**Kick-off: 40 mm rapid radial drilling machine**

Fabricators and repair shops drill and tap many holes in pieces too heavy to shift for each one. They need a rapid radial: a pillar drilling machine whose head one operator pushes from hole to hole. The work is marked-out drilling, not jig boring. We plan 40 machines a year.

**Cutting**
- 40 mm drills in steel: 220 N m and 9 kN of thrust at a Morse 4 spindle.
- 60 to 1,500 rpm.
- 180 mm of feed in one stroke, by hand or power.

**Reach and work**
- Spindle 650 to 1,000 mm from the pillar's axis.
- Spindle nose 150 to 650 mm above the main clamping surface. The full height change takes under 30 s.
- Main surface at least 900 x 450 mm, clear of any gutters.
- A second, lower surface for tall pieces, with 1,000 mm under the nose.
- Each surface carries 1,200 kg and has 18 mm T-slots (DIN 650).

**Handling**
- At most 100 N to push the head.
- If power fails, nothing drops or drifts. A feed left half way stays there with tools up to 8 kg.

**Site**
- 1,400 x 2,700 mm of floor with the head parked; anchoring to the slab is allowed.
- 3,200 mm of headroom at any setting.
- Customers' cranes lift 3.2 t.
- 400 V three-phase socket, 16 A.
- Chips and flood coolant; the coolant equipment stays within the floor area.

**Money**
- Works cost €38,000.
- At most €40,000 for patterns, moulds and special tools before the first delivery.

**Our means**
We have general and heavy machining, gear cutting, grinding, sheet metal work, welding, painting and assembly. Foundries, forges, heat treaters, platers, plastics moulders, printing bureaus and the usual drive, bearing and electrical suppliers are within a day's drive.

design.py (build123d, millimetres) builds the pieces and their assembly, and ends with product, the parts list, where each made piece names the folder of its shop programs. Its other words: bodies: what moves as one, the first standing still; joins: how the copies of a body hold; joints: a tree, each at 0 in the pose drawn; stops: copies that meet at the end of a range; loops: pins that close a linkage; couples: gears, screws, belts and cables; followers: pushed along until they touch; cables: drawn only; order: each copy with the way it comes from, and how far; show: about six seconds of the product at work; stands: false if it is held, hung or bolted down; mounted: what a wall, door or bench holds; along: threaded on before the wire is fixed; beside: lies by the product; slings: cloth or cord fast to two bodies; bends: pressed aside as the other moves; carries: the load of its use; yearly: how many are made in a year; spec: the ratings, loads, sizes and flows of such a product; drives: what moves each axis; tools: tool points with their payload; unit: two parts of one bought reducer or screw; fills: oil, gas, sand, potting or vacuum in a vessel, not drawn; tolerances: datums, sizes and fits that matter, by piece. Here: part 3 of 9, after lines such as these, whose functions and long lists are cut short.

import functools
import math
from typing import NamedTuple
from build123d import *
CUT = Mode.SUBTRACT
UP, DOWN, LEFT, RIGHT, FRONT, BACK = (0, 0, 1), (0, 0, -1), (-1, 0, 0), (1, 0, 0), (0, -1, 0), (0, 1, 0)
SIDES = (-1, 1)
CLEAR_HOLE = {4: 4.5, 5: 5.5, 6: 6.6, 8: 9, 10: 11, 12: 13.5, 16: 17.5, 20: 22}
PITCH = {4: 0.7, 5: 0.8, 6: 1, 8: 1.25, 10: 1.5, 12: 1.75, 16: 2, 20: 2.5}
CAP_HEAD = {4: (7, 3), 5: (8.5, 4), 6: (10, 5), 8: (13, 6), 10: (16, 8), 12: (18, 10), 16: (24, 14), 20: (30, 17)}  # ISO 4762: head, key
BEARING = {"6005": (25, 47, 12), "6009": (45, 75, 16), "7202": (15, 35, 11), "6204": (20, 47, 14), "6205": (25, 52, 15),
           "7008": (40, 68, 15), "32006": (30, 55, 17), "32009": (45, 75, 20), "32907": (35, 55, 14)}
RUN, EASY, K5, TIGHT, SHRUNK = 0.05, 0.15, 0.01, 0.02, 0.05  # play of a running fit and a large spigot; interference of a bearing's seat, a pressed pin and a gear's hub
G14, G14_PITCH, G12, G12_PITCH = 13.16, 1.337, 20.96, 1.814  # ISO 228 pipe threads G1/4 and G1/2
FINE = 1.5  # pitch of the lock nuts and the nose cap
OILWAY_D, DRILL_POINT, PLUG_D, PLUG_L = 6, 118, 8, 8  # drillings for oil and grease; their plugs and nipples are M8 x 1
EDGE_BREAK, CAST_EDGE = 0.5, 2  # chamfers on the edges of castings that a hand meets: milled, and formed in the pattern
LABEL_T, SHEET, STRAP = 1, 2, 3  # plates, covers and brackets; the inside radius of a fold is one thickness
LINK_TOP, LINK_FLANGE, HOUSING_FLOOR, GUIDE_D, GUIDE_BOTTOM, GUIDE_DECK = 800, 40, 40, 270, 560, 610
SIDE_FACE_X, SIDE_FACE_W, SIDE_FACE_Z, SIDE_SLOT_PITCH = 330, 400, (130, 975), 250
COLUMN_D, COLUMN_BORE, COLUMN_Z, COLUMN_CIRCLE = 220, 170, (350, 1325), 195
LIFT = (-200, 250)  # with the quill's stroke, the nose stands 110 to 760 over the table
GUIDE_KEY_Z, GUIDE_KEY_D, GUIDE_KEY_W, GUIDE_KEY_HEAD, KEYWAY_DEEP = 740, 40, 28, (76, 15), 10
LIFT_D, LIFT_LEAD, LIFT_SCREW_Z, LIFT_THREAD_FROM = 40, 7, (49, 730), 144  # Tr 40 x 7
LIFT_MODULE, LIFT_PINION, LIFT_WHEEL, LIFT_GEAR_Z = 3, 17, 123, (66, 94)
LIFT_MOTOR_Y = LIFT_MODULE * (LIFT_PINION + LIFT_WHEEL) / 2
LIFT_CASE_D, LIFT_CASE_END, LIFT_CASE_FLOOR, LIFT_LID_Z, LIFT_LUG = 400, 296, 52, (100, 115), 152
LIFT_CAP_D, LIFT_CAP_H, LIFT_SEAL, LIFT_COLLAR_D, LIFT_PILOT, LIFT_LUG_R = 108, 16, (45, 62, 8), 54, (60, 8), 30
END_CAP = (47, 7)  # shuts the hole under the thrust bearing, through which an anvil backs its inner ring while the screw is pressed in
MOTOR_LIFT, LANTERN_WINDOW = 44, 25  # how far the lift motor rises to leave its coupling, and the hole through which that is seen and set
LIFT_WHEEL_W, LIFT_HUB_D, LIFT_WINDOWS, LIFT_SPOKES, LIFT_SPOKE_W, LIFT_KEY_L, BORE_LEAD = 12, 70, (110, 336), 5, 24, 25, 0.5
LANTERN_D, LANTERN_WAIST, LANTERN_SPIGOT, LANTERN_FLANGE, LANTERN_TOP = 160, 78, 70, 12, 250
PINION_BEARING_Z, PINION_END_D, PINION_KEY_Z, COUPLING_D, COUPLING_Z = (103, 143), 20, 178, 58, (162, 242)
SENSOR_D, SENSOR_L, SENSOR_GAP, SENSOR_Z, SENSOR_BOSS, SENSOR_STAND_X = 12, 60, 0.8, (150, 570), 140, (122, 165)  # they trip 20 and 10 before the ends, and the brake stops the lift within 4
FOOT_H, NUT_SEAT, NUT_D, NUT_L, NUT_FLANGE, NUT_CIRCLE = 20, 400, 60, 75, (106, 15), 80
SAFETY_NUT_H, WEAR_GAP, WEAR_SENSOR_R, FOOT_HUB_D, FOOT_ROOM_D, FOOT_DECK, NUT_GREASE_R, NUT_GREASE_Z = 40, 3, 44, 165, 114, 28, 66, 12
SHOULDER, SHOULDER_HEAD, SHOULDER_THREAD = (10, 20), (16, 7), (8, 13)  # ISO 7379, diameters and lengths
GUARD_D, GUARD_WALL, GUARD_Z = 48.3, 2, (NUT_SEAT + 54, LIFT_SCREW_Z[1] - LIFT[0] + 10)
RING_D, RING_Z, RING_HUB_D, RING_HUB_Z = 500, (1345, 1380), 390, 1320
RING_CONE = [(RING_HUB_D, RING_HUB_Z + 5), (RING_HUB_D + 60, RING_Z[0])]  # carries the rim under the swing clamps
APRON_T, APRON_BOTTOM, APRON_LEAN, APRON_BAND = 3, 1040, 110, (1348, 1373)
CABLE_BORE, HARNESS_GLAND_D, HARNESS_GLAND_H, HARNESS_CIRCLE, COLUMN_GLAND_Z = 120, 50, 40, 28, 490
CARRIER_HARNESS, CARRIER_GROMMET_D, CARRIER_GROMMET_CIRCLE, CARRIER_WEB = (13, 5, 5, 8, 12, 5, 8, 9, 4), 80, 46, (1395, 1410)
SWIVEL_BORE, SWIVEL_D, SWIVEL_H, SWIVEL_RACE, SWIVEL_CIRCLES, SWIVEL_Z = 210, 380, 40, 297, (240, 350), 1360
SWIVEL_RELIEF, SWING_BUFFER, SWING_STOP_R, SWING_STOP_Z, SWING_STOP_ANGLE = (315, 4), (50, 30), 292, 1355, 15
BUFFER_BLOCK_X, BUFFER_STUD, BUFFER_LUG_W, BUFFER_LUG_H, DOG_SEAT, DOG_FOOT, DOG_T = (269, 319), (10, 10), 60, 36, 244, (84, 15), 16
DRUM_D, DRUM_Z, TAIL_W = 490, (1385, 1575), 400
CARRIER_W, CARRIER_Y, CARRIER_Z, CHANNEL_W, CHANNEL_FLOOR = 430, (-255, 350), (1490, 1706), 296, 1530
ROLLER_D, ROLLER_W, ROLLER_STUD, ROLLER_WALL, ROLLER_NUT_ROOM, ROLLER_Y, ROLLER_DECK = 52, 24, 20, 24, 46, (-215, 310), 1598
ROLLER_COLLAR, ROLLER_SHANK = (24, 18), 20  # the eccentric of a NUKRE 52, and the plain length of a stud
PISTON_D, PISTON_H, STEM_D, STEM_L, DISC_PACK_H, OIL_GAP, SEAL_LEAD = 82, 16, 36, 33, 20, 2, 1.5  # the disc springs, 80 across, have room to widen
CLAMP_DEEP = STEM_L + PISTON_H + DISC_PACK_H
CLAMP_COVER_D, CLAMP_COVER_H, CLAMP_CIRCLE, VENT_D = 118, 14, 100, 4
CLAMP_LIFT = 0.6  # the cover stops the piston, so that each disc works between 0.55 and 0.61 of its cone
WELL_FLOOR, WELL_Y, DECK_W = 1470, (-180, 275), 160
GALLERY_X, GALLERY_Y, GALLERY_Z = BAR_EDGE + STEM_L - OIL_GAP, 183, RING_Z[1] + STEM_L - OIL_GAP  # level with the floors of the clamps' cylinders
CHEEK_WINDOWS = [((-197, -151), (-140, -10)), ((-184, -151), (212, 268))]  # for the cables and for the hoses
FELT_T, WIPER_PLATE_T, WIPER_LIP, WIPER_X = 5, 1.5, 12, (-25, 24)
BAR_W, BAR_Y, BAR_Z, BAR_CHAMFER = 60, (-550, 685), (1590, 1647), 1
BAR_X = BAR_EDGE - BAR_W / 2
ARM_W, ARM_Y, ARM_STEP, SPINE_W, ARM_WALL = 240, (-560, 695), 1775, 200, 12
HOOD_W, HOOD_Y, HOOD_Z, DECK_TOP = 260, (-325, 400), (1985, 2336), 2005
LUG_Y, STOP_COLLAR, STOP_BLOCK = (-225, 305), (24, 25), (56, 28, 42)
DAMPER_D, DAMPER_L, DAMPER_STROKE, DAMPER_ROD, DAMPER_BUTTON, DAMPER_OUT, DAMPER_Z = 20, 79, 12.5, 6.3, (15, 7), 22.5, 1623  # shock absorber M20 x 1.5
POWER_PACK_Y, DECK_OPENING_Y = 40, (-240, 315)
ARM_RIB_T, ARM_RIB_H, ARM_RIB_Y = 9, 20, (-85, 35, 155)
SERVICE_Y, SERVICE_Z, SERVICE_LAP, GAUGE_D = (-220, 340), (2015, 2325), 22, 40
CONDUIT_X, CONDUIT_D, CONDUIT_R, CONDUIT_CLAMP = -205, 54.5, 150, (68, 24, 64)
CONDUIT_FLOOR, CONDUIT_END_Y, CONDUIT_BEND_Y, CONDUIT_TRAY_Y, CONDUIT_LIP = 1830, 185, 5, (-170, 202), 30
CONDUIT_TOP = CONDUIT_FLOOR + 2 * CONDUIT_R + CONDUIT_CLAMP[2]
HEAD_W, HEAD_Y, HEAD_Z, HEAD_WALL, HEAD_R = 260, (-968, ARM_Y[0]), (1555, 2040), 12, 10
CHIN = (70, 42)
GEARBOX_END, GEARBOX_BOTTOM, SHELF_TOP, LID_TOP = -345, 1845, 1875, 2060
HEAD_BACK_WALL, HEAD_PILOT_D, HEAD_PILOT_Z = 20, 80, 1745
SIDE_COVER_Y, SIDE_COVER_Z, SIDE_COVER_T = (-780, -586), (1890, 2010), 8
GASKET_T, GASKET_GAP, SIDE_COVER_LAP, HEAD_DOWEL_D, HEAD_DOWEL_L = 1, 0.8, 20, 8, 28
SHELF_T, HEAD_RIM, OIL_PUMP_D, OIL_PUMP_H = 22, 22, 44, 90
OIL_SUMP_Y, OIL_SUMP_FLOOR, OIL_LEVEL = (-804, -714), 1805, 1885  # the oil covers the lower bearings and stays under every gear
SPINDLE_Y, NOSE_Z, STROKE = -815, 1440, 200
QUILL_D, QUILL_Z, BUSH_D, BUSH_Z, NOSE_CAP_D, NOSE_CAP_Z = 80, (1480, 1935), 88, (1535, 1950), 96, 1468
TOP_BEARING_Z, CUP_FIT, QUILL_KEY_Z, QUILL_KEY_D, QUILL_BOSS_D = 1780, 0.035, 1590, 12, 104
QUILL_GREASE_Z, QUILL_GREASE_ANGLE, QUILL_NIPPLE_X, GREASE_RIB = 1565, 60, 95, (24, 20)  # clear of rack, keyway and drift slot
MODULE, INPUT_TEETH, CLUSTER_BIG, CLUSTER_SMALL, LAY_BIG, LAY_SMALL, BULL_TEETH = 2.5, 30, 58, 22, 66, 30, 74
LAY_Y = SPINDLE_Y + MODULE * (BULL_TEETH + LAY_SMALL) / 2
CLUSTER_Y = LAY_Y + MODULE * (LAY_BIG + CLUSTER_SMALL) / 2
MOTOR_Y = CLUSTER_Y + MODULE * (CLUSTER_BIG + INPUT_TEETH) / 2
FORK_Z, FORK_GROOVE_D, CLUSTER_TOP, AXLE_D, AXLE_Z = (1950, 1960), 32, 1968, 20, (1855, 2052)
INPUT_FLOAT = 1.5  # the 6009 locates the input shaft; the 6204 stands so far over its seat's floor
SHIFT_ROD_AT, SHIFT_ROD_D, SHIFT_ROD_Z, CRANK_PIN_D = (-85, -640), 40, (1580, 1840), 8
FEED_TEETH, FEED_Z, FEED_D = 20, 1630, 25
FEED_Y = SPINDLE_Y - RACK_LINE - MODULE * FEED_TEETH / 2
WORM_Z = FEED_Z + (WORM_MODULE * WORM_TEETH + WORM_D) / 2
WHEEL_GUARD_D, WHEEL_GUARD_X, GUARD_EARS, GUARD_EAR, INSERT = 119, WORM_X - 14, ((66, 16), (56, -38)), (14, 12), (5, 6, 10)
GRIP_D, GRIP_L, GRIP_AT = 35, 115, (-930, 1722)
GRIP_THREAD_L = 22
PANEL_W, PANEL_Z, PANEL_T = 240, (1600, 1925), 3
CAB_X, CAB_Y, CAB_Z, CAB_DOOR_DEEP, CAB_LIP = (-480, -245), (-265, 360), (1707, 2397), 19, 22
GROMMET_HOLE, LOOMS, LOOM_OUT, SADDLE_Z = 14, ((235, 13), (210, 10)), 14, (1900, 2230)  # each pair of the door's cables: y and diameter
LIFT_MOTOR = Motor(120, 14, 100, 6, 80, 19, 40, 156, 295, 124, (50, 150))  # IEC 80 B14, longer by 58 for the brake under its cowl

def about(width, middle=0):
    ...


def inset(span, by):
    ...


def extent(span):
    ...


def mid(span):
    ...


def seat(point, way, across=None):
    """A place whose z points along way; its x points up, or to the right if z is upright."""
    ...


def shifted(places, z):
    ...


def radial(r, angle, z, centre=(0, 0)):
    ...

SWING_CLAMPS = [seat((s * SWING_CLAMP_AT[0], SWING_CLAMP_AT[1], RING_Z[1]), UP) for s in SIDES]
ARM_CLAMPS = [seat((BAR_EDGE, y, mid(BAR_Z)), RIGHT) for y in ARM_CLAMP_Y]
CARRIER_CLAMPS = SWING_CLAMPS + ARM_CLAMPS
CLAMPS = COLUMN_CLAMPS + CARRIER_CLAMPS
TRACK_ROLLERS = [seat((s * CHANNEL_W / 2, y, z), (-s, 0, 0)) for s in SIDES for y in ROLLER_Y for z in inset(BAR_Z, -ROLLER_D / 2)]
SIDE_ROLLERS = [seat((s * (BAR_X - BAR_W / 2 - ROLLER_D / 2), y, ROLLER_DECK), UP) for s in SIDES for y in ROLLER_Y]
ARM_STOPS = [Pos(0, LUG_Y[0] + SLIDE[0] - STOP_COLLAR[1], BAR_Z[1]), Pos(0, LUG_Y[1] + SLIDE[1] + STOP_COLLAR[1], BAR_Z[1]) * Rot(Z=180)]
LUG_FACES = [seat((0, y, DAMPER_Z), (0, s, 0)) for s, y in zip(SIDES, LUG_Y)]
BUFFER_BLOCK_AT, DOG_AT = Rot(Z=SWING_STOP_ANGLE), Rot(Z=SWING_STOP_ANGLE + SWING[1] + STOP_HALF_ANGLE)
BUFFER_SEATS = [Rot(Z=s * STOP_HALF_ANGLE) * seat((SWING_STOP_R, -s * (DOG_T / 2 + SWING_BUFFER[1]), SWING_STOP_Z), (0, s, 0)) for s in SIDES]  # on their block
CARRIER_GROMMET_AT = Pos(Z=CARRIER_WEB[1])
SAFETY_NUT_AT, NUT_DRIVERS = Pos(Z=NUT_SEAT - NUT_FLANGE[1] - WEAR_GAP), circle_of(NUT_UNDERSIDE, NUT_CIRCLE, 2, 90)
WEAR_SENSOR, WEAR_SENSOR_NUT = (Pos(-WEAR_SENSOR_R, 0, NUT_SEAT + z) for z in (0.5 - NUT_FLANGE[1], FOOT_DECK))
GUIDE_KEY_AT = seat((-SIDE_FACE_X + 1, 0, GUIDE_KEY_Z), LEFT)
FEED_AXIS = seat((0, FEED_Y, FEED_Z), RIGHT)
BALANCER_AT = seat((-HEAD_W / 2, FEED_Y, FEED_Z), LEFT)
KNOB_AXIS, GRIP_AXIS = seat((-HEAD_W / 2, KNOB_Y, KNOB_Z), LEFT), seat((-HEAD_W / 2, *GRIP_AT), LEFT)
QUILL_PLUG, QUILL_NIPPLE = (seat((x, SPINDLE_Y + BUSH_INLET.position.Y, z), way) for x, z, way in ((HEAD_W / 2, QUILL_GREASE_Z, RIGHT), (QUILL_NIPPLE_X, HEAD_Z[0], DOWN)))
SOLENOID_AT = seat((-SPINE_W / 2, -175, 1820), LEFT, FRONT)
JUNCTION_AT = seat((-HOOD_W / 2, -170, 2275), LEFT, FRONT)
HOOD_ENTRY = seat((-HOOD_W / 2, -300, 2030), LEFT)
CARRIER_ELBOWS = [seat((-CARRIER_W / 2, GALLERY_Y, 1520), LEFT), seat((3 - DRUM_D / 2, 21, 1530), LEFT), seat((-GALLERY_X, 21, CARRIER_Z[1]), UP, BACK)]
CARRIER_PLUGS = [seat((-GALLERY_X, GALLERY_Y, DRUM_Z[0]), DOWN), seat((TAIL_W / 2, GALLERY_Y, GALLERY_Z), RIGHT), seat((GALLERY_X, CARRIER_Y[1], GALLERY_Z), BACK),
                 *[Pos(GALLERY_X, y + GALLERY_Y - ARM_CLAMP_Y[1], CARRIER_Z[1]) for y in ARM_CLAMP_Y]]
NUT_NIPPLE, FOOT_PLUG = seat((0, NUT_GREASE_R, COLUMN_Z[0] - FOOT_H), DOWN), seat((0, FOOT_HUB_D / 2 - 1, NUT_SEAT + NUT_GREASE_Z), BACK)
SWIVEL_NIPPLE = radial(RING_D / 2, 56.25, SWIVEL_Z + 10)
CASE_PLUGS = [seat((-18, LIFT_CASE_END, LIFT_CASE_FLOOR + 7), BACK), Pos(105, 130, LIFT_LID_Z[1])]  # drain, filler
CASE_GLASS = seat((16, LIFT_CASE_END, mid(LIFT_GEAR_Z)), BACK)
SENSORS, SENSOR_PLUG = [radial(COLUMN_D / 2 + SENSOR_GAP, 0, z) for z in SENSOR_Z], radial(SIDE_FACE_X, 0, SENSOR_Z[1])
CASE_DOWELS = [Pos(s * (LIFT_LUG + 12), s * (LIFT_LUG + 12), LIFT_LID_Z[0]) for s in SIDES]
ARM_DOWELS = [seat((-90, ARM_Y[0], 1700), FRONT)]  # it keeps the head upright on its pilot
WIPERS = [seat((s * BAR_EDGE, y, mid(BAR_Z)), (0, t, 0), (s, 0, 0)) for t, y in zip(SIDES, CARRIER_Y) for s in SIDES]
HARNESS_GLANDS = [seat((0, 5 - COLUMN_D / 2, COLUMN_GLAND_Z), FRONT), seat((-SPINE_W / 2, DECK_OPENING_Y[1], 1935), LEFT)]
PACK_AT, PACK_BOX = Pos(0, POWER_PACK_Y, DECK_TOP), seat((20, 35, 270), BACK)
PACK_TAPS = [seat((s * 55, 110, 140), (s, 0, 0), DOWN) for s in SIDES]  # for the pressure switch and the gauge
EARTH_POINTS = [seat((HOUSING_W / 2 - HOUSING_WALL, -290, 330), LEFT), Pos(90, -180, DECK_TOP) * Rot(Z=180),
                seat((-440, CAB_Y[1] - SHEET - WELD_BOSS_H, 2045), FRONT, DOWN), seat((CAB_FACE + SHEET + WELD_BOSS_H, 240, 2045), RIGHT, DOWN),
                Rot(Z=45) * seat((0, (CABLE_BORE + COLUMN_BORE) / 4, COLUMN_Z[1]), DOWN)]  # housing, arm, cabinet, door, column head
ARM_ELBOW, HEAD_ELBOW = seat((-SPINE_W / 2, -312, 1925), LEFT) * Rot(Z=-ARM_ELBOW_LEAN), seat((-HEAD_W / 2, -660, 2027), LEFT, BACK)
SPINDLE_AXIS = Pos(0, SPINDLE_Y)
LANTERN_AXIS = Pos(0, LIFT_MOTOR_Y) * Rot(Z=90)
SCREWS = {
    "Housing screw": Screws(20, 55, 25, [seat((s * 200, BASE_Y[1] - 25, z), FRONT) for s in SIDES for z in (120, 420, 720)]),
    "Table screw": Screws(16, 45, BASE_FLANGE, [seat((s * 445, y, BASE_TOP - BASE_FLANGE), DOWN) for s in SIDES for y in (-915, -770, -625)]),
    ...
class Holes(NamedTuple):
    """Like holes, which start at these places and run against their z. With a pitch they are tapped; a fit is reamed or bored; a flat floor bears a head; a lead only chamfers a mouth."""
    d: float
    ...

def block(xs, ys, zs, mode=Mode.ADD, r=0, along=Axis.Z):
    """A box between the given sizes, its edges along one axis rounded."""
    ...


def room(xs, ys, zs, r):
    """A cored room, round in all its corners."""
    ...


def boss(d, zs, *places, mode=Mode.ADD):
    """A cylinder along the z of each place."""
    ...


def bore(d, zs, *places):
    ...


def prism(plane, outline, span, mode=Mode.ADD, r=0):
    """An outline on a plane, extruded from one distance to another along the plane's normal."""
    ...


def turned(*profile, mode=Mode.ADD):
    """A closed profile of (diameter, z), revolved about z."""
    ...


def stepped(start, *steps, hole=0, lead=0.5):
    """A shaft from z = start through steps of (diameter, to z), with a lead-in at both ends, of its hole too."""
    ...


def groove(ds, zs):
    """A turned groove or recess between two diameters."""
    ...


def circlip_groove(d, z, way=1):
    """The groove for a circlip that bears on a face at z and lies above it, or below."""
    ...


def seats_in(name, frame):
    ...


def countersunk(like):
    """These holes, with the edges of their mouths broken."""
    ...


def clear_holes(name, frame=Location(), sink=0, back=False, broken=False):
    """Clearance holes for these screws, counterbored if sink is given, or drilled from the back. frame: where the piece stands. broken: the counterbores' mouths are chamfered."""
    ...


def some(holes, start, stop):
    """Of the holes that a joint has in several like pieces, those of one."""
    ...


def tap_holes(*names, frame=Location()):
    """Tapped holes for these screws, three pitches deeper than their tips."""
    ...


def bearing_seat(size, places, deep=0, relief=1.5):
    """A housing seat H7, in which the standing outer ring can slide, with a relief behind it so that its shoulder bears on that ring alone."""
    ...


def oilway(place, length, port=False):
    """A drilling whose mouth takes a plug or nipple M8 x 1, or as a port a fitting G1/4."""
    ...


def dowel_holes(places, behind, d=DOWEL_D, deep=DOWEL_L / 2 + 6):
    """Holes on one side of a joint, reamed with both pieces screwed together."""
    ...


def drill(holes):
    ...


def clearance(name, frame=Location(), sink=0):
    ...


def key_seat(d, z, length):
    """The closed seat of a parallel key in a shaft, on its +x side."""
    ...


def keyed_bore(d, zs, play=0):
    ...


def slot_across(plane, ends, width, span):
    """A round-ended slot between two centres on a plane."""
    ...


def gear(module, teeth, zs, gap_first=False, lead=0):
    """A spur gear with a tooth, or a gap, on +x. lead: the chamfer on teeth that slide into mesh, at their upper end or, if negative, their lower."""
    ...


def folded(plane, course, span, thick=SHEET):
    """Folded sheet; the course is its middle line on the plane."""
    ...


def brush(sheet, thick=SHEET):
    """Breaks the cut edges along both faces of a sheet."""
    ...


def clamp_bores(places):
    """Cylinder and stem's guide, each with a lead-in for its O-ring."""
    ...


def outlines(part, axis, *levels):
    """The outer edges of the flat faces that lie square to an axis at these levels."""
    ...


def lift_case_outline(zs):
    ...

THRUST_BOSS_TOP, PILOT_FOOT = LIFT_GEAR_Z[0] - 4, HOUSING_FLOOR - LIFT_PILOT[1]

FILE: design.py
def lift_gear_case_casting(stock=0):
    top = LIFT_LID_Z[0] + stock
    with BuildPart() as case:
        lift_case_outline((HOUSING_FLOOR - stock, top))
        block(about(72), (LIFT_MOTOR_Y, LIFT_CASE_END + 2), (HOUSING_FLOOR - stock, top))
        bore(LIFT_CASE_D - 16, (LIFT_CASE_FLOOR, top))
        bore(LANTERN_D - 20, (LIFT_CASE_FLOOR, top), LANTERN_AXIS)
        fillet(case.edges().filter_by_position(Axis.Z, LIFT_CASE_FLOOR - 1, LIFT_CASE_FLOOR + 1), 5)
        boss(BEARING["32006"][1] + 30, (LIFT_CASE_FLOOR, THRUST_BOSS_TOP))
        boss(LIFT_PILOT[0] - RUN + 2 * stock, (PILOT_FOOT - stock, HOUSING_FLOOR))  # centres the screw under the column's guide
        chamfer(case.edges().group_by(Axis.Z)[0], 1)
    return case.part


LIFT_CASE_HOLES = [
    Holes(BEARING["32006"][1] - TIGHT, THRUST_BOSS_TOP - LIFT_SCREW_Z[0], [Pos(Z=THRUST_BOSS_TOP)], fit=True),  # housing seat 32006
    Holes(END_CAP[0] - SHRUNK, THRUST_BOSS_TOP - PILOT_FOOT, [Pos(Z=THRUST_BOSS_TOP)], fit=True), Holes(END_CAP[0] - SHRUNK, BORE_LEAD, [seat((0, 0, PILOT_FOOT), DOWN)], lead=True),
    dowel_holes(CASE_DOWELS, False, HEAD_DOWEL_D, 18),
    Holes(30, 2, shifted([CASE_PLUGS[0], CASE_GLASS], 2), flat=True), Holes(G14, 26, CASE_PLUGS[:1], G14_PITCH), Holes(G12, 26, [CASE_GLASS], G12_PITCH), *clear_holes("Lift case screw")]


def make_lift_gear_case():  # closed with liquid sealant
    with BuildPart() as case:
        add(lift_gear_case_casting())
        drill(LIFT_CASE_HOLES)
    return case.part


LIFT_LID_HOLES = [
    Holes(BEARING["32009"][1], extent(LIFT_LID_Z), [Pos(Z=LIFT_LID_Z[1])], fit=True),  # housing seat 32009
    dowel_holes(shifted(CASE_DOWELS, extent(LIFT_LID_Z)), False, HEAD_DOWEL_D, extent(LIFT_LID_Z)),
    Holes(LANTERN_SPIGOT, extent(LIFT_LID_Z), [LANTERN_AXIS * Pos(Z=LIFT_LID_Z[1])], fit=True), Holes(G14, extent(LIFT_LID_Z) + 4, CASE_PLUGS[1:], G14_PITCH),
    *[like._replace(deep=extent(LIFT_LID_Z) + 4) for like in tap_holes("Lantern screw", "Lift cap screw", "Sensor stand screw")]]


def make_lift_case_lid():
    with BuildPart() as lid:
        lift_case_outline(LIFT_LID_Z)
        clearance("Lift case screw")
        drill(LIFT_LID_HOLES)
    return lid.part


def make_lift_bearing_cap():  # takes the screw's upward pull from the 32009 and carries the shaft seal; it is faced to set the end play
    (d, outer, wide), (_, seal_d, seal_w) = BEARING["32009"], LIFT_SEAL
    proud = wide - extent(LIFT_LID_Z)
    with BuildPart() as cap:
        stepped(0, (LIFT_CAP_D, LIFT_CAP_H), hole=d + 4, lead=1)
        bore(outer + RUN, (0, proud))
        bore(outer - 7, (0, proud + 1.5))
        bore(seal_d, (LIFT_CAP_H - seal_w, LIFT_CAP_H))
        clearance("Lift cap screw", Pos(Z=LIFT_LID_Z[1]))
    return cap.part


LANTERN_HOLE = [Holes(LANTERN_WINDOW, (LANTERN_WAIST - COUPLING_D) / 2 + 2, [radial(LANTERN_WAIST / 2, 0, mid(COUPLING_Z))])]


def make_lift_lantern():
    """Carries the pinion's bearings and, over the safety coupling, the lift motor."""
    (_, outer, wide), foot, top = BEARING["6205"], LIFT_LID_Z[1], LANTERN_TOP
    with BuildPart() as lantern:
        stepped(LIFT_LID_Z[0] + 1, (LANTERN_SPIGOT - RUN, foot), (LANTERN_D, foot + LANTERN_FLANGE), (LANTERN_WAIST, top - LANTERN_FLANGE), (LIFT_MOTOR.flange, top), hole=outer - 7, lead=1)
        bore(outer, (LIFT_LID_Z[0], PINION_BEARING_Z[0] + wide))  # housing seats 6205
        bore(outer, (PINION_BEARING_Z[1], top))
        bore(COUPLING_D + 6, (COUPLING_Z[0] - 2, top))
        bore(LIFT_MOTOR.spigot, (top - 4, top))  # IEC 80 B14 input
        clearance("Lantern screw", LANTERN_AXIS)
        clearance("Lift motor screw", LANTERN_AXIS)
        drill(LANTERN_HOLE)
    return lantern.part


def lift_wheel_windows():
    with BuildSketch(mode=Mode.PRIVATE) as windows:
        Circle(LIFT_WINDOWS[1] / 2)
        Circle(LIFT_WINDOWS[0] / 2, mode=CUT)
        with PolarLocations(LIFT_WINDOWS[1] / 2, LIFT_SPOKES):
            Rectangle(LIFT_WINDOWS[1], LIFT_SPOKE_W, mode=CUT)
        fillet(windows.vertices(), 12)
    return windows.sketch


def make_lift_wheel():  # narrow and spoked, since neither brake nor slip coupling should have a flywheel behind it
    wide, windows = extent(LIFT_GEAR_Z), lift_wheel_windows()
    with BuildPart() as wheel:
        gear(LIFT_MODULE, LIFT_WHEEL, (0, LIFT_WHEEL_W))
        boss(LIFT_HUB_D, (0, wide))
        bore(BEARING["32006"][0], (0, wide))
        chamfer(wheel.edges().filter_by(GeomType.CIRCLE).group_by(SortBy.RADIUS)[0], BORE_LEAD)
        keyed_bore(BEARING["32006"][0], (0, wide))
        extrude(windows, LIFT_WHEEL_W, mode=CUT)
    return wheel.part


def make_lift_pinion():  # cut on its shaft
    (d, _, wide), teeth = BEARING["6205"], inset(LIFT_GEAR_Z, -2)
    with BuildPart() as pinion:  # shaft seats 6205
        stepped(teeth[0], (31, PINION_BEARING_Z[0]), (d + K5, COUPLING_Z[0]), (PINION_END_D, PINION_KEY_Z + 16))
        gear(LIFT_MODULE, LIFT_PINION, teeth)
        circlip_groove(d, PINION_BEARING_Z[1] + wide)
        key_seat(PINION_END_D, PINION_KEY_Z, LIFT_KEY_L)
    return pinion.part


def make_lift_screw():
    """Its collar bears down through the wheel on the 32006, and up on the 32009."""
    foot = BEARING["32006"][0]
    with BuildPart() as screw:  # shaft seat 32006, collar, shaft seat 32009 with the seal's land, the thread's relief
        stepped(LIFT_SCREW_Z[0], (foot + K5, LIFT_GEAR_Z[1]), (LIFT_COLLAR_D, LIFT_LID_Z[0]), (BEARING["32009"][0] + K5, LIFT_LID_Z[1] + LIFT_CAP_H), (31, LIFT_THREAD_FROM),
                (LIFT_D, LIFT_SCREW_Z[1]), lead=1)
        key_seat(foot, mid(LIFT_GEAR_Z), LIFT_KEY_L)
    return screw.part


LIFT_NUT_HOLES = [Holes(4, NUT_D / 4 + 2, [radial(NUT_D / 2, 90, NUT_GREASE_Z)]), *clear_holes("Lift nut screw", Pos(Z=NUT_SEAT)),
                  Holes(SHOULDER_THREAD[0], NUT_FLANGE[1] + 3, [Pos(Z=-NUT_SEAT) * place for place in NUT_DRIVERS], PITCH[SHOULDER_THREAD[0]]),
                  Holes(SENSOR_D + 1, NUT_FLANGE[1] + 0.5, [seat((-WEAR_SENSOR_R, 0, -NUT_FLANGE[1]), DOWN)])]


def make_lift_nut():
    flange, thick = NUT_FLANGE
    with BuildPart() as nut:
        stepped(-thick, (flange, 0), (NUT_D - RUN, NUT_L - thick), hole=LIFT_D, lead=1)
        groove((NUT_D - 3, NUT_D), about(OILWAY_D, NUT_GREASE_Z))  # leads the grease round to its hole
        bore(GUARD_D + 0.2, (GUARD_Z[0] - NUT_SEAT, NUT_L))
        drill(LIFT_NUT_HOLES)
    return nut.part


def make_screw_guard():  # keeps the lines in the column off the lift screw
    with BuildPart() as guard:
        boss(GUARD_D, (0, extent(GUARD_Z)))
        bore(GUARD_D - 2 * GUARD_WALL, (0, extent(GUARD_Z)))
    return guard.part


SAFETY_NUT_HOLES = [Holes(d, NUT_FLANGE[1] + 0.5, [Pos(place.position.X, place.position.Y) for place in places])
                    for d, places in ((SHOULDER[0] + 0.5, NUT_DRIVERS), (CAP_HEAD[8][0] + 2, SCREWS["Lift nut screw"].seats))]


def make_safety_nut():
    """It rides on the screw without load, 3 under the lift nut, and slides on two shoulder screws that keep it from turning.
    As the lift nut wears the gap closes: after 1.7 the wear sensor stops the lift, and if the thread strips the column lands on this nut."""
    with BuildPart() as nut:
        stepped(-SAFETY_NUT_H, (NUT_D, -NUT_FLANGE[1]), (NUT_FLANGE[0], 0), hole=LIFT_D, lead=1)
        drill(SAFETY_NUT_HOLES)
    return nut.part


FOOT_AT = Pos(Z=COLUMN_Z[0])
FOOT_HOLES = [*clear_holes("Column foot screw", FOOT_AT, FOOT_H - 7), *tap_holes("Lift nut screw", frame=FOOT_AT)]
FOOT_SENSOR_HOLE = Holes(SENSOR_D, FOOT_DECK + 2, [FOOT_AT.inverse() * WEAR_SENSOR_NUT], 1)
FOOT_OILWAY = [*oilway(FOOT_AT.inverse() * FOOT_PLUG, (FOOT_HUB_D - NUT_D) / 2 + 1), oilway(FOOT_AT.inverse() * NUT_NIPPLE, 0)[0],
               Holes(PLUG_D - 1, FOOT_PLUG.position.Z - NUT_NIPPLE.position.Z, [FOOT_AT.inverse() * NUT_NIPPLE])]


def make_column_foot():
    nut_seat = NUT_SEAT - COLUMN_Z[0]
    with BuildPart() as foot:
        stepped(-FOOT_H, (COLUMN_D - 1, 0), (COLUMN_BORE - EASY, 8), (FOOT_HUB_D - 2, nut_seat + FOOT_DECK), hole=NUT_D, lead=1)
        bore(FOOT_ROOM_D, (-FOOT_H, nut_seat))
        drill([Holes(NUT_D, 1, [seat((0, 0, nut_seat), DOWN)], lead=True), *FOOT_HOLES, *FOOT_OILWAY, FOOT_SENSOR_HOLE])
    return foot.part


KEYWAY_ENDS = [GUIDE_KEY_Z - travel for travel in LIFT]  # the keyway's ends stop the lift
COLUMN_HOLES = [Holes(HARNESS_GLAND_D + 16, 5, shifted(HARNESS_GLANDS[:1], 5), fit=True), Holes(HARNESS_GLAND_D, 28, HARNESS_GLANDS[:1], 1.5),
                *tap_holes("Column foot screw", "Column head screw")]


def make_column():
    with BuildPart() as column:
        stepped(COLUMN_Z[0], (COLUMN_D - RUN, COLUMN_Z[1]), hole=COLUMN_BORE, lead=1.5)
        slot_across(Plane.YZ, [(0, z) for z in KEYWAY_ENDS], GUIDE_KEY_W, (-COLUMN_D / 2, KEYWAY_DEEP - COLUMN_D / 2))
        drill(COLUMN_HOLES)
    return column.part


def make_guide_key():  # keeps the column from turning
    shoulder = COLUMN_D / 2 + 2 - SIDE_FACE_X
    with BuildPart() as key:
        stepped(shoulder - KEYWAY_DEEP, (GUIDE_KEY_W - RUN, shoulder), (GUIDE_KEY_D - RUN, -GUIDE_KEY_HEAD[1]), (GUIDE_KEY_HEAD[0], 0))
        clearance("Guide key screw", GUIDE_KEY_AT, 9)
    return key.part


def make_sensor_stand():  # for the lower limit
    x, z = SENSOR_STAND_X[0] + STRAP / 2, LIFT_LID_Z[1] + STRAP / 2
    with BuildPart() as stand:
        folded(Plane.XZ, [(x, SENSOR_Z[0] + 18), (x, z), (SENSOR_STAND_X[1], z)], about(52), STRAP)
        bore(SENSOR_D + 0.5, (0, SENSOR_L), SENSORS[0])
        clearance("Sensor stand screw")
    return stand.part

COLUMN_HEAD_HOLES = [*clear_holes("Column head screw", sink=13),
                     *oilway(SWIVEL_NIPPLE, (RING_D - SWIVEL_D) / 2 + 2), Holes(6, 12, EARTH_POINTS[4:], PITCH[6]),
                     *tap_holes("Swivel outer screw", "Apron screw", "Bellows top screw", "Stop dog screw")]
DOG_FLAT = DOG_AT * seat((DOG_SEAT, 0, mid(RING_Z)), RIGHT)


def make_column_head():
    """The flange that carries the swivel bearing; the swing clamps bear on its rim."""
    with BuildPart() as head:
        stepped(RING_HUB_Z, (RING_HUB_D, RING_Z[0]), (RING_D, RING_Z[1]), hole=CABLE_BORE, lead=1.5)
        chamfer(outlines(head, Axis.Z, RING_Z[0]), EDGE_BREAK)
        turned(*RING_CONE, (RING_HUB_D, RING_Z[0]))
        bore(COLUMN_D, (RING_HUB_Z, COLUMN_Z[1]))
        bore(SWIVEL_D + EASY, (SWIVEL_Z, RING_Z[1]))
        bore(SWIVEL_RELIEF[0], (SWIVEL_Z - SWIVEL_RELIEF[1], SWIVEL_Z))
        split(bisect_by=Plane(DOG_FLAT), keep=Keep.BOTTOM)  # seat of the stop dog
        drill(COLUMN_HEAD_HOLES)
    return head.part


def half_ring(d, thick, z):
    with BuildSketch(Plane.XY.offset(z)) as ring:
        Circle(d / 2 + thick)
        Circle(d / 2, mode=CUT)
        Rectangle(2 * d, d, align=(Align.CENTER, Align.MIN), mode=CUT)
    return ring.sketch


APRON_FALL = Vector(0, -APRON_LEAN, APRON_BOTTOM - RING_Z[0])


def apron_form(d, back, zs, mode=Mode.ADD):
    """Round in front with straight sides; under the ring it stands out forward."""
    with BuildSketch(Plane.XY.offset(RING_Z[0])) as section:
        Circle(d / 2)
        Rectangle(d, d, align=(Align.CENTER, Align.MIN))
    with BuildPart(mode=Mode.PRIVATE) as form:
        extrude(section.sketch, zs[1] - RING_Z[0])
        extrude(section.sketch, 1.2 * APRON_FALL.length, dir=APRON_FALL.normalized())
        block(about(2 * d), (-d, back), zs, Mode.INTERSECT)
    add(form.part, mode=mode)


def make_chip_apron():
    with BuildPart() as apron:
        for d, mode in ((RING_D + 2 * APRON_T, Mode.ADD), (RING_D, CUT)):
            apron_form(d, 0, (APRON_BOTTOM, APRON_BAND[1]), mode)
        clearance("Apron screw")
    return apron.part


def make_apron_band():
    with BuildPart() as band:
        extrude(half_ring(RING_D + 2 * APRON_T, SHEET, APRON_BAND[0]), extent(APRON_BAND))
        brush(band)
        clearance("Apron screw")
    return band.part


# Clamps: disc springs apply them, oil under the piston lets them go

def make_clamp_piston():
    with BuildPart() as piston:
        stepped(0, (STEM_D - RUN, STEM_L), (PISTON_D - RUN, STEM_L + PISTON_H), (40, CLAMP_DEEP - CLAMP_LIFT), lead=1)
        for d, z in ((STEM_D, STEM_L - 12), (PISTON_D, STEM_L + PISTON_H / 2)):  # for O-rings of cord 3
            groove((d - 5, d), about(4, z))
    return piston.part


CLAMP_COVER_HOLES = some(clear_holes("Column clamp screw", CLAMPS[0] * Pos(Z=CLAMP_DEEP)), 0, 4)


def make_clamp_cover():
    with BuildPart() as cover:
        stepped(0, (CLAMP_COVER_D, CLAMP_COVER_H), lead=1)
        bore(VENT_D, (0, CLAMP_COVER_H))  # vents the spring room
        drill(CLAMP_COVER_HOLES)
    return cover.part


# Carrier and arm

def carrier_channel(s, stock=0):
    """The section that is milled along the carrier for one guide bar and its rollers."""
    wall, deck, top = CHANNEL_W / 2 - stock, DECK_W / 2 + stock, CARRIER_Z[1] + 10
    return [(s * x, z) for x, z in ((25, top), (25, ROLLER_DECK + stock), (deck, ROLLER_DECK + stock), (deck, CHANNEL_FLOOR + stock), (wall, CHANNEL_FLOOR + stock), (wall, top))]


def carrier_casting(stock=0):
    ys, bottom, race = inset(CARRIER_Y, -stock), DRUM_Z[0] - stock, SWIVEL_Z + SWIVEL_H - stock
    with BuildPart() as carrier:
        block(about(CARRIER_W), ys, CARRIER_Z)
        chamfer(carrier.edges().filter_by(Axis.Y), CAST_EDGE)
        block(about(TAIL_W), (0, CARRIER_Y[1]), (bottom, DRUM_Z[1]), r=16)
        chamfer(carrier.edges().group_by(Axis.Z)[0], CAST_EDGE + stock)
        turned((0, bottom), (DRUM_D - 2 * (CAST_EDGE + stock), bottom), *[(DRUM_D, z) for z in inset(DRUM_Z, CAST_EDGE)], (DRUM_D - 2 * CAST_EDGE, DRUM_Z[1]), (0, DRUM_Z[1]))
        boss(CLAMP_COVER_D + 4, (STEM_L, CLAMP_DEEP + stock), *ARM_CLAMPS)
        prism(Plane(BUFFER_BLOCK_AT), [(x, s * BUFFER_LUG_W / 2) for x, s in ((DRUM_D / 2 - 30, -1), (BUFFER_BLOCK_X[1] + 6, -1), (BUFFER_BLOCK_X[1] + 6, 1), (DRUM_D / 2 - 30, 1))],
              (bottom, DRUM_Z[0] + BUFFER_LUG_H), r=12)  # carries the swing's buffers
        for s in SIDES:
            prism(Plane.XZ, carrier_channel(s, stock), (-ys[1], -ys[0]), CUT)
        for span in zip(ys, LUG_Y):  # the lugs that are left carry the arm's shock absorbers
            block(about(50), span, (ROLLER_DECK + stock, CARRIER_Z[1]), CUT)
        block(about(50), LUG_Y, (BAR_Z[1] - 6, CARRIER_Z[1]), CUT)
        block(about(CHANNEL_W + 6), WELL_Y, (WELL_FLOOR + stock, CARRIER_Z[1]), CUT, 20)
        for xs, span in CHEEK_WINDOWS:
            room((xs[0], 0), span, (WELL_FLOOR + 10, CARRIER_Z[1] + 30), 20)
        bore(SWIVEL_D + 8 - 2 * stock, (bottom, race + 3))
        boss(SWIVEL_RACE - 18 + 2 * stock, (race, WELL_FLOOR))
        boss(SWIVEL_BORE - RUN + 2 * stock, (race - 5, WELL_FLOOR))
        bore(CABLE_BORE, (CARRIER_WEB[1] + 4, WELL_FLOOR + stock))
        bore(CARRIER_GROMMET_D - 2 * stock, (SWIVEL_Z, WELL_FLOOR))
    return carrier.part


# The oil enters the left cheek from above, crosses outside by a short hose, and reaches the four cylinders through the galleries
CARRIER_OILWAYS = [
    *oilway(CARRIER_ELBOWS[2], CARRIER_Z[1] - CARRIER_ELBOWS[1].position.Z + 3, True),
    *[like for port in CARRIER_ELBOWS[:2] for like in oilway(port, 3 - GALLERY_X - port.position.X, True)],
    *oilway(CARRIER_PLUGS[0], CARRIER_ELBOWS[0].position.Z - DRUM_Z[0] + 3), *oilway(CARRIER_PLUGS[1], TAIL_W / 2 + GALLERY_X + 3),
    *oilway(CARRIER_PLUGS[2], CARRIER_Y[1] - CARRIER_PLUGS[3].position.Y + 3), *[like for plug in CARRIER_PLUGS[3:] for like in oilway(plug, CARRIER_Z[1] - GALLERY_Z + 3)]]
CARRIER_HOLES = [
    Holes(CLAMP_COVER_D + 4, WELL_FLOOR - RING_Z[1] - CLAMP_DEEP, shifted(SWING_CLAMPS, WELL_FLOOR - RING_Z[1]), flat=True),
    Holes(CLAMP_COVER_D + 6, 40, shifted(ARM_CLAMPS, CLAMP_DEEP + 40), fit=True), *clamp_bores(CARRIER_CLAMPS), Holes(26, 6, shifted(CARRIER_ELBOWS[1:2], 6), fit=True),
    Holes(ROLLER_NUT_ROOM, EDGE_BREAK, [place * Pos(Z=(CHANNEL_W - CARRIER_W) / 2) * Rot(X=180) for place in TRACK_ROLLERS], lead=True),
    Holes(ROLLER_NUT_ROOM, 60, [place * Pos(Z=-ROLLER_WALL - 60) * Rot(X=180) for place in TRACK_ROLLERS], fit=True),
    Holes(ROLLER_COLLAR[0], ROLLER_WALL + 2, [place * Pos(Z=-ROLLER_WALL) * Rot(X=180) for place in TRACK_ROLLERS], fit=True),
    Holes(ROLLER_STUD, ROLLER_SHANK, SIDE_ROLLERS, fit=True), Holes(ROLLER_STUD, 26, shifted(SIDE_ROLLERS, -ROLLER_SHANK), FINE),  # the studs' plain shanks bear in reamed holes
    Holes(CARRIER_GROMMET_D + 12, 6, shifted([CARRIER_GROMMET_AT], 6), flat=True), Holes(CARRIER_GROMMET_D, extent(CARRIER_WEB) + 1, [CARRIER_GROMMET_AT], flat=True),
    *[Holes(DAMPER_D, abs(lug - well) + 3, [face], FINE) for face, lug, well in zip(LUG_FACES, LUG_Y, WELL_Y)],
    *countersunk(Holes(16, 30, [Pos(s * (CARRIER_W + CHANNEL_W) / 4, 75, CARRIER_Z[1]) for s in SIDES], PITCH[16])),  # for eye bolts
    *clear_holes("Swivel inner screw"), *clear_holes("Buffer block screw", sink=6), *tap_holes("Carrier clamp screw", "Bracket screw", "Wiper screw")]


def make_carrier():
    with BuildPart() as carrier:
        add(carrier_casting())
        chamfer(outlines(carrier, Axis.Y, CARRIER_Y[0]) + outlines(carrier, Axis.Y, CARRIER_Y[1]).filter_by_position(Axis.Z, *inset(CARRIER_Z, -1)), EDGE_BREAK)
        drill(CARRIER_HOLES + CARRIER_OILWAYS)
    return carrier.part


SWING_STOP_ZS = about(SWING_BUFFER[0], SWING_STOP_Z)
BUFFER_BLOCK_HOLES = [*tap_holes("Buffer block screw", frame=BUFFER_BLOCK_AT), Holes(BUFFER_STUD[0], BUFFER_STUD[1] + 1, BUFFER_SEATS, PITCH[BUFFER_STUD[0]])]


def make_buffer_block():
    """A wedge, so that each buffer meets the stop dog flat. The arm, swung in at 0.3 m/s with 12 J, squeezes it by about 7 with 3.5 kN."""
    with BuildPart() as wedge:
        block(BUFFER_BLOCK_X, about(BUFFER_LUG_W), (SWING_STOP_ZS[0], DRUM_Z[0]))
        for place in BUFFER_SEATS:
            split(bisect_by=Plane(place), keep=Keep.BOTTOM)
        drill(BUFFER_BLOCK_HOLES)
    return wedge.part


DOG_HOLES = clear_holes("Stop dog screw", DOG_AT, 10)


def stop_dog_outline(stock=0):
    half = [(DOG_SEAT - stock, DOG_FOOT[0] / 2), (DOG_SEAT + DOG_FOOT[1], DOG_FOOT[0] / 2), (DOG_SEAT + DOG_FOOT[1], DOG_T / 2), (BUFFER_BLOCK_X[1], DOG_T / 2)]
    with BuildSketch(mode=Mode.PRIVATE) as outline:
        Polygon(*[(x, -y) for x, y in half], *reversed(half), align=None)
        fillet(outline.vertices().group_by(Axis.X)[1].filter_by_position(Axis.Y, -DOG_T, DOG_T), 6)
        fillet(outline.vertices().group_by(Axis.X)[-1], 3)
    return outline.face()


def make_stop_dog():  # on the column head's rim, behind the apron
    outline = stop_dog_outline()
    with BuildPart() as dog:
        extrude(Pos(Z=SWING_STOP_ZS[0]) * outline, extent(SWING_STOP_ZS), dir=UP)
        drill(DOG_HOLES)
    return dog.part


ARM_PILOT, ARM_PILOT_H, ARM_PILOT_BORE = seat((0, ARM_Y[0], HEAD_PILOT_Z), FRONT, RIGHT), 6, 56
PILOT_MOUTH, PILOT_LINES = ARM_PILOT * Pos(Z=ARM_PILOT_H), ((12, 10), (-8, 12))  # the feed motor's and the head's cable: x and diameter


def arm_casting(stock=0):
    (front, back), bottom, wall = ARM_Y, BAR_Z[1], ARM_WALL
    neck, rise, deck_y = GEARBOX_BOTTOM - 3, GEARBOX_END + 5, inset(HOOD_Y, SHEET + 1)
    with BuildPart() as arm:
        block(about(ARM_W), (front - stock, back), (bottom - stock, ARM_STEP))
        fillet(arm.edges().filter_by(Axis.Y).group_by(Axis.Z)[-1], 10)
        prism(Plane.YZ, [(front - stock, bottom), (back, bottom), (back, ARM_STEP + 30), (deck_y[1], HOOD_Z[0]), (rise, HOOD_Z[0]), (rise, neck), (front - stock, neck)], about(SPINE_W))
        block(about(HOOD_W - 2 * SHEET + 2 * stock), deck_y, (HOOD_Z[0], DECK_TOP + stock))
        room(about(ARM_W - 2 * wall), (front + 42, back - wall), (bottom + 35, ARM_STEP - wall), 7)
        prism(Plane.YZ, [(front + 42, bottom + 18), (back - wall, bottom + 18), (back - wall, ARM_STEP + 22), (deck_y[1] - 10, HOOD_Z[0] - 8),
                         (rise + wall + 8, HOOD_Z[0] - 8), (rise + wall, neck - wall), (front + 42, neck - wall)], about(SPINE_W - 2 * wall), CUT, 10)
        for y in ARM_RIB_Y:  # ring ribs keep the box square
            block(about(SPINE_W - wall), about(ARM_RIB_T, y), (bottom + wall, HOOD_Z[0]))
            block(about(ARM_W - wall), about(ARM_RIB_T, y), (bottom + wall, ARM_STEP - wall / 2))
            block(about(SPINE_W - 2 * (wall + ARM_RIB_H)), about(ARM_RIB_T, y), inset((bottom + 18, HOOD_Z[0] - 8), ARM_RIB_H), CUT, 30, Axis.Y)
        for y in DECK_OPENING_Y:
            block(about(120), about(90, y), (ARM_STEP, DECK_TOP + stock), CUT, 25)  # for the cores, the slings and the lines
        boss(HEAD_PILOT_D - RUN + 2 * stock, (0, ARM_PILOT_H + stock), ARM_PILOT)
        bore(ARM_PILOT_BORE, (-50, ARM_PILOT_H + stock), ARM_PILOT)
    return arm.part


SOLENOID_PORTS, SOLENOID_LEAD = [SOLENOID_AT * Pos(s * 16, -8) for s in SIDES], SOLENOID_AT * Pos(0, 15)
ARM_HOLES = [Holes(G14, ARM_WALL + 3, [ARM_ELBOW], G14_PITCH), Holes(HARNESS_GLAND_D, ARM_WALL + 3, HARNESS_GLANDS[1:], 1.5), Holes(16, ARM_WALL + 2, [*SOLENOID_PORTS, SOLENOID_LEAD]),
             Holes(6, 12, EARTH_POINTS[1:2], PITCH[6]), dowel_holes(ARM_DOWELS, False),
             *tap_holes("Guide bar screw", "Arm stop screw", "Head screw", "Power pack screw", "Hood screw", "Conduit arm screw", "Solenoid screw")]


def make_arm():
    with BuildPart() as arm:
        add(arm_casting())
        chamfer(outlines(arm, Axis.Z, BAR_Z[1]), EDGE_BREAK)
        drill(ARM_HOLES)
    return arm.part


BAR_HOLES = some(clear_holes("Guide bar screw", Pos(BAR_X, mid(BAR_Y), BAR_Z[0]), 15, broken=True), 10, 20)


def make_guide_bar():
    with BuildPart() as bar:
        block(about(BAR_W), about(extent(BAR_Y)), (0, extent(BAR_Z)))
        blank = bar.solid()
        chamfer(bar.edges().filter_by(Axis.Y), BAR_CHAMFER)
        for axis in (Axis.X, Axis.Z):  # the edges of its ends are broken
            add(blank.chamfer(EDGE_BREAK, None, blank.edges().filter_by(axis)), mode=Mode.INTERSECT)
        drill(BAR_HOLES)
    return bar.part


ARM_STOP_HOLES = some(clear_holes("Arm stop screw", ARM_STOPS[0], 12), 0, 2)


def make_arm_stop():
    wide, thick, high = STOP_BLOCK
    with BuildPart() as stop:
        block(about(wide), (-thick, 0), (-high, 0))
        drill(ARM_STOP_HOLES)
    return stop.part


def wiper_shape(thick, play):
    with BuildPart() as wiper:
        block(WIPER_X, about(extent(BAR_Z) + 2 * WIPER_LIP), (0, thick), r=3)
        block((WIPER_X[0], play), about(extent(BAR_Z) + 2 * play), (0, thick), CUT)
        bore(CLEAR_HOLE[5], about(20), *seats_in("Wiper screw", WIPERS[0])[:2])
    return wiper.part


def make_way_wiper():
    return wiper_shape(FELT_T, 0)


def make_wiper_plate():
    return wiper_shape(WIPER_PLATE_T, 1)


def make_hood(brushed=True):  # its front ends over the deck, so that it slides back from under the terminal box before it is lifted
    (front, back), top = inset(HOOD_Y, SHEET / 2), HOOD_Z[1] - SHEET / 2
    with BuildPart() as hood:
        folded(Plane.YZ, [(front, DECK_TOP + 1), (front, top), (back, top), (back, HOOD_Z[0])], about(HOOD_W - 2 * SHEET))
        with BuildSketch(Plane((0, HOOD_Y[1], mid(HOOD_Z)), RIGHT, FRONT)) as slots:
            with GridLocations(100, 16, 2, 10):
                SlotOverall(80, 6)
        extrude(slots.sketch, SHEET, mode=CUT)  # air for the power pack
        if brushed:
            brush(hood)
    return hood.part


def hood_side(s):
    block(about(SHEET, s * (HOOD_W - SHEET) / 2), HOOD_Y, HOOD_Z, r=2 * SHEET, along=Axis.X)


def make_hood_left_side(brushed=True):
    with BuildPart() as side:
        hood_side(-1)
        if brushed:
            brush(side)
        clearance("Hood screw")
        bore(GROMMET_HOLE, about(10), HOOD_ENTRY)
        bore(40, about(10), JUNCTION_AT)
        clearance("Conduit arm screw")
        clearance("Junction box screw")
    return side.part


def make_hood_right_side(brushed=True):
    with BuildPart() as side:
        hood_side(1)
        block(about(HOOD_W), inset(SERVICE_Y, SERVICE_LAP), inset(SERVICE_Z, SERVICE_LAP), CUT, 15, Axis.X)
        if brushed:
            brush(side)
        clearance("Hood screw")
        clearance("Service cover screw")
    return side.part


def make_service_cover(brushed=True):  # before the power pack's filler, valves and switch, with a hole to read its gauge by
    with BuildPart() as cover:
        block((HOOD_W / 2, HOOD_W / 2 + SHEET), SERVICE_Y, SERVICE_Z, r=8, along=Axis.X)
        bore(GAUGE_D, (0, HOOD_W), PACK_AT * PACK_TAPS[1])
        if brushed:
            brush(cover)
        clearance("Service cover screw")
    return cover.part


def make_conduit_tray():  # its lip keeps the conduit in line
    x, lip, z = CAB_X[1] + STRAP / 2, CONDUIT_X + CONDUIT_CLAMP[0] / 2 + 1.5 * STRAP, CONDUIT_FLOOR - STRAP / 2
    with BuildPart() as tray:
        folded(Plane.XZ, [(x, z - CONDUIT_LIP), (x, z), (lip, z), (lip, z + CONDUIT_LIP)], [-y for y in reversed(CONDUIT_TRAY_Y)], STRAP)
        clearance("Conduit clamp screw")
    return tray.part


def make_conduit_arm():  # takes the conduit's moving end along
    x, z = -(HOOD_W + STRAP) / 2, CONDUIT_TOP + STRAP / 2
    with BuildPart() as arm:
        folded(Plane.XZ, [(x, HOOD_Z[0]), (x, z), (CONDUIT_X - CONDUIT_CLAMP[0] / 2, z)], about(60, -CONDUIT_END_Y), STRAP)
        clearance("Conduit clamp screw")
        clearance("Conduit arm screw")
    return arm.part


# Head

SHIFT_GUIDE_Z, QUILL_KEY_AT = (SHIFT_ROD_Z[1] - 100, SHELF_TOP), seat((62, SPINDLE_Y, QUILL_KEY_Z), RIGHT)


def head_casting(stock=0):
    xs, (front, back), (bottom, top), wall = about(HEAD_W), HEAD_Y, HEAD_Z, HEAD_WALL
    left, right, rod, shelf = (xs[0] - stock, xs[0] + 2 * wall), (xs[1] - 2 * wall, xs[1] + stock), Pos(*SHIFT_ROD_AT), SHELF_TOP - SHELF_T
    with BuildPart() as head:
        block(xs, (front, GEARBOX_END), (bottom - stock, top + stock), r=HEAD_R)
        block(inset(xs, -stock), inset((front, GEARBOX_END), HEAD_R), HEAD_Z)
        block(inset(xs, HEAD_R), (front - stock, back), (bottom + CHIN[1], top))
        block(inset(xs, -stock), (back + stock, GEARBOX_END), (bottom - stock, GEARBOX_BOTTOM), CUT)
        prism(Plane.YZ, [(front, bottom - CHIN[1]), (front + 2 * CHIN[0], bottom - CHIN[1]), (front, bottom + CHIN[1])], inset(xs, -stock), CUT)
        with BuildPart(mode=Mode.PRIVATE) as feed_room:  # under the shelf
            prism(Plane.YZ, [(front + CHIN[0] + 3, bottom + wall), (back - HEAD_BACK_WALL, bottom + wall), (back - HEAD_BACK_WALL, shelf), (front + wall, shelf),
                             (front + wall, bottom + CHIN[1] + 6)], inset(xs, wall))
            fillet(feed_room.edges(), 5)
        add(feed_room.part, mode=CUT)
        block(inset(xs, wall / 2), inset(OIL_SUMP_Y, -wall), (OIL_SUMP_FLOOR - SHELF_T, SHELF_TOP), r=10, along=Axis.X)  # the oil's sump
        room(inset(xs, wall), OIL_SUMP_Y, (OIL_SUMP_FLOOR, OIL_LEVEL + 10), 5)
        room(inset(xs, wall), (front + 68, GEARBOX_END - wall), (SHELF_TOP, top - 24), 5)  # for the gears
        room(inset(xs, wall), (front + wall + 4, front + 90), (SHELF_TOP + 28, top - 24), 5)
        block(inset(xs, HEAD_RIM), inset((front, GEARBOX_END), HEAD_RIM), (top - 30, top + stock), CUT, 12)
        block(about(PANEL_W - 26), (front - stock, front + 56), (PANEL_Z[0] + 30, SHELF_TOP + 16), CUT, 8, Axis.Y)  # room for the switches
        block(right, (FEED_Y - 60, back - 32), (FEED_Z - 8, WORM_Z + 38), CUT, 8, Axis.X)  # the feed goes in here
        block(right, (FEED_Y - 8, SPINDLE_Y + 18), (QUILL_KEY_Z - 16, WORM_Z), CUT, 8, Axis.X)
        bore(WHEEL_GUARD_D + 4, right, FEED_AXIS)
        block(left, inset(SIDE_COVER_Y, SIDE_COVER_LAP), inset(SIDE_COVER_Z, SIDE_COVER_LAP), CUT, 12, Axis.X)
        boss(QUILL_BOSS_D, (bottom, SHELF_TOP), SPINDLE_AXIS)
        boss(30, (-30, 0), QUILL_KEY_AT)
        block((0, xs[1] - wall / 2), about(GREASE_RIB[0], QUILL_PLUG.position.Y), (bottom, bottom + GREASE_RIB[1]), r=5, along=Axis.X)  # for the quill's greaseway
        boss(GRIP_D, (-GRIP_THREAD_L, 0), GRIP_AXIS)
        block((xs[0], SHIFT_ROD_AT[0] + 32), about(SHIFT_ROD_D + 24, SHIFT_ROD_AT[1]), SHIFT_GUIDE_Z, r=16)
        boss(AXLE_D + 8, (AXLE_Z[0] - 16, SHELF_TOP), Pos(0, CLUSTER_Y - 4))
        bore(BUSH_D - 2 * stock, (bottom - stock, SHELF_TOP), SPINDLE_AXIS)
        bore(SHIFT_ROD_D - 2 * stock, (SHIFT_GUIDE_Z[0], SHELF_TOP - wall), rod)
        bore(MODULE * (FEED_TEETH + 2) + 4, about(QUILL_BOSS_D), FEED_AXIS)
    return head.part


GEAR_SEATS = [*bearing_seat("6204", [Pos(0, LAY_Y, SHELF_TOP)]), Holes(BEARING["6204"][1], BEARING["6204"][2] + INPUT_FLOAT, [Pos(0, MOTOR_Y, SHELF_TOP)], fit=True),
              Holes(AXLE_D, SHELF_TOP - AXLE_Z[0], [Pos(0, CLUSTER_Y, SHELF_TOP)], fit=True, flat=True)]
FEED_SEAT, HEAD_PILOT = Holes(BEARING["6005"][1], HEAD_WALL + 1, [BALANCER_AT], fit=True), seat((0, HEAD_Y[1], HEAD_PILOT_Z), BACK)
SHIFT_GUIDE = Pos(*SHIFT_ROD_AT, SHELF_TOP)
QUILL_GREASEWAY = oilway(QUILL_PLUG, HEAD_W / 2 - 15)
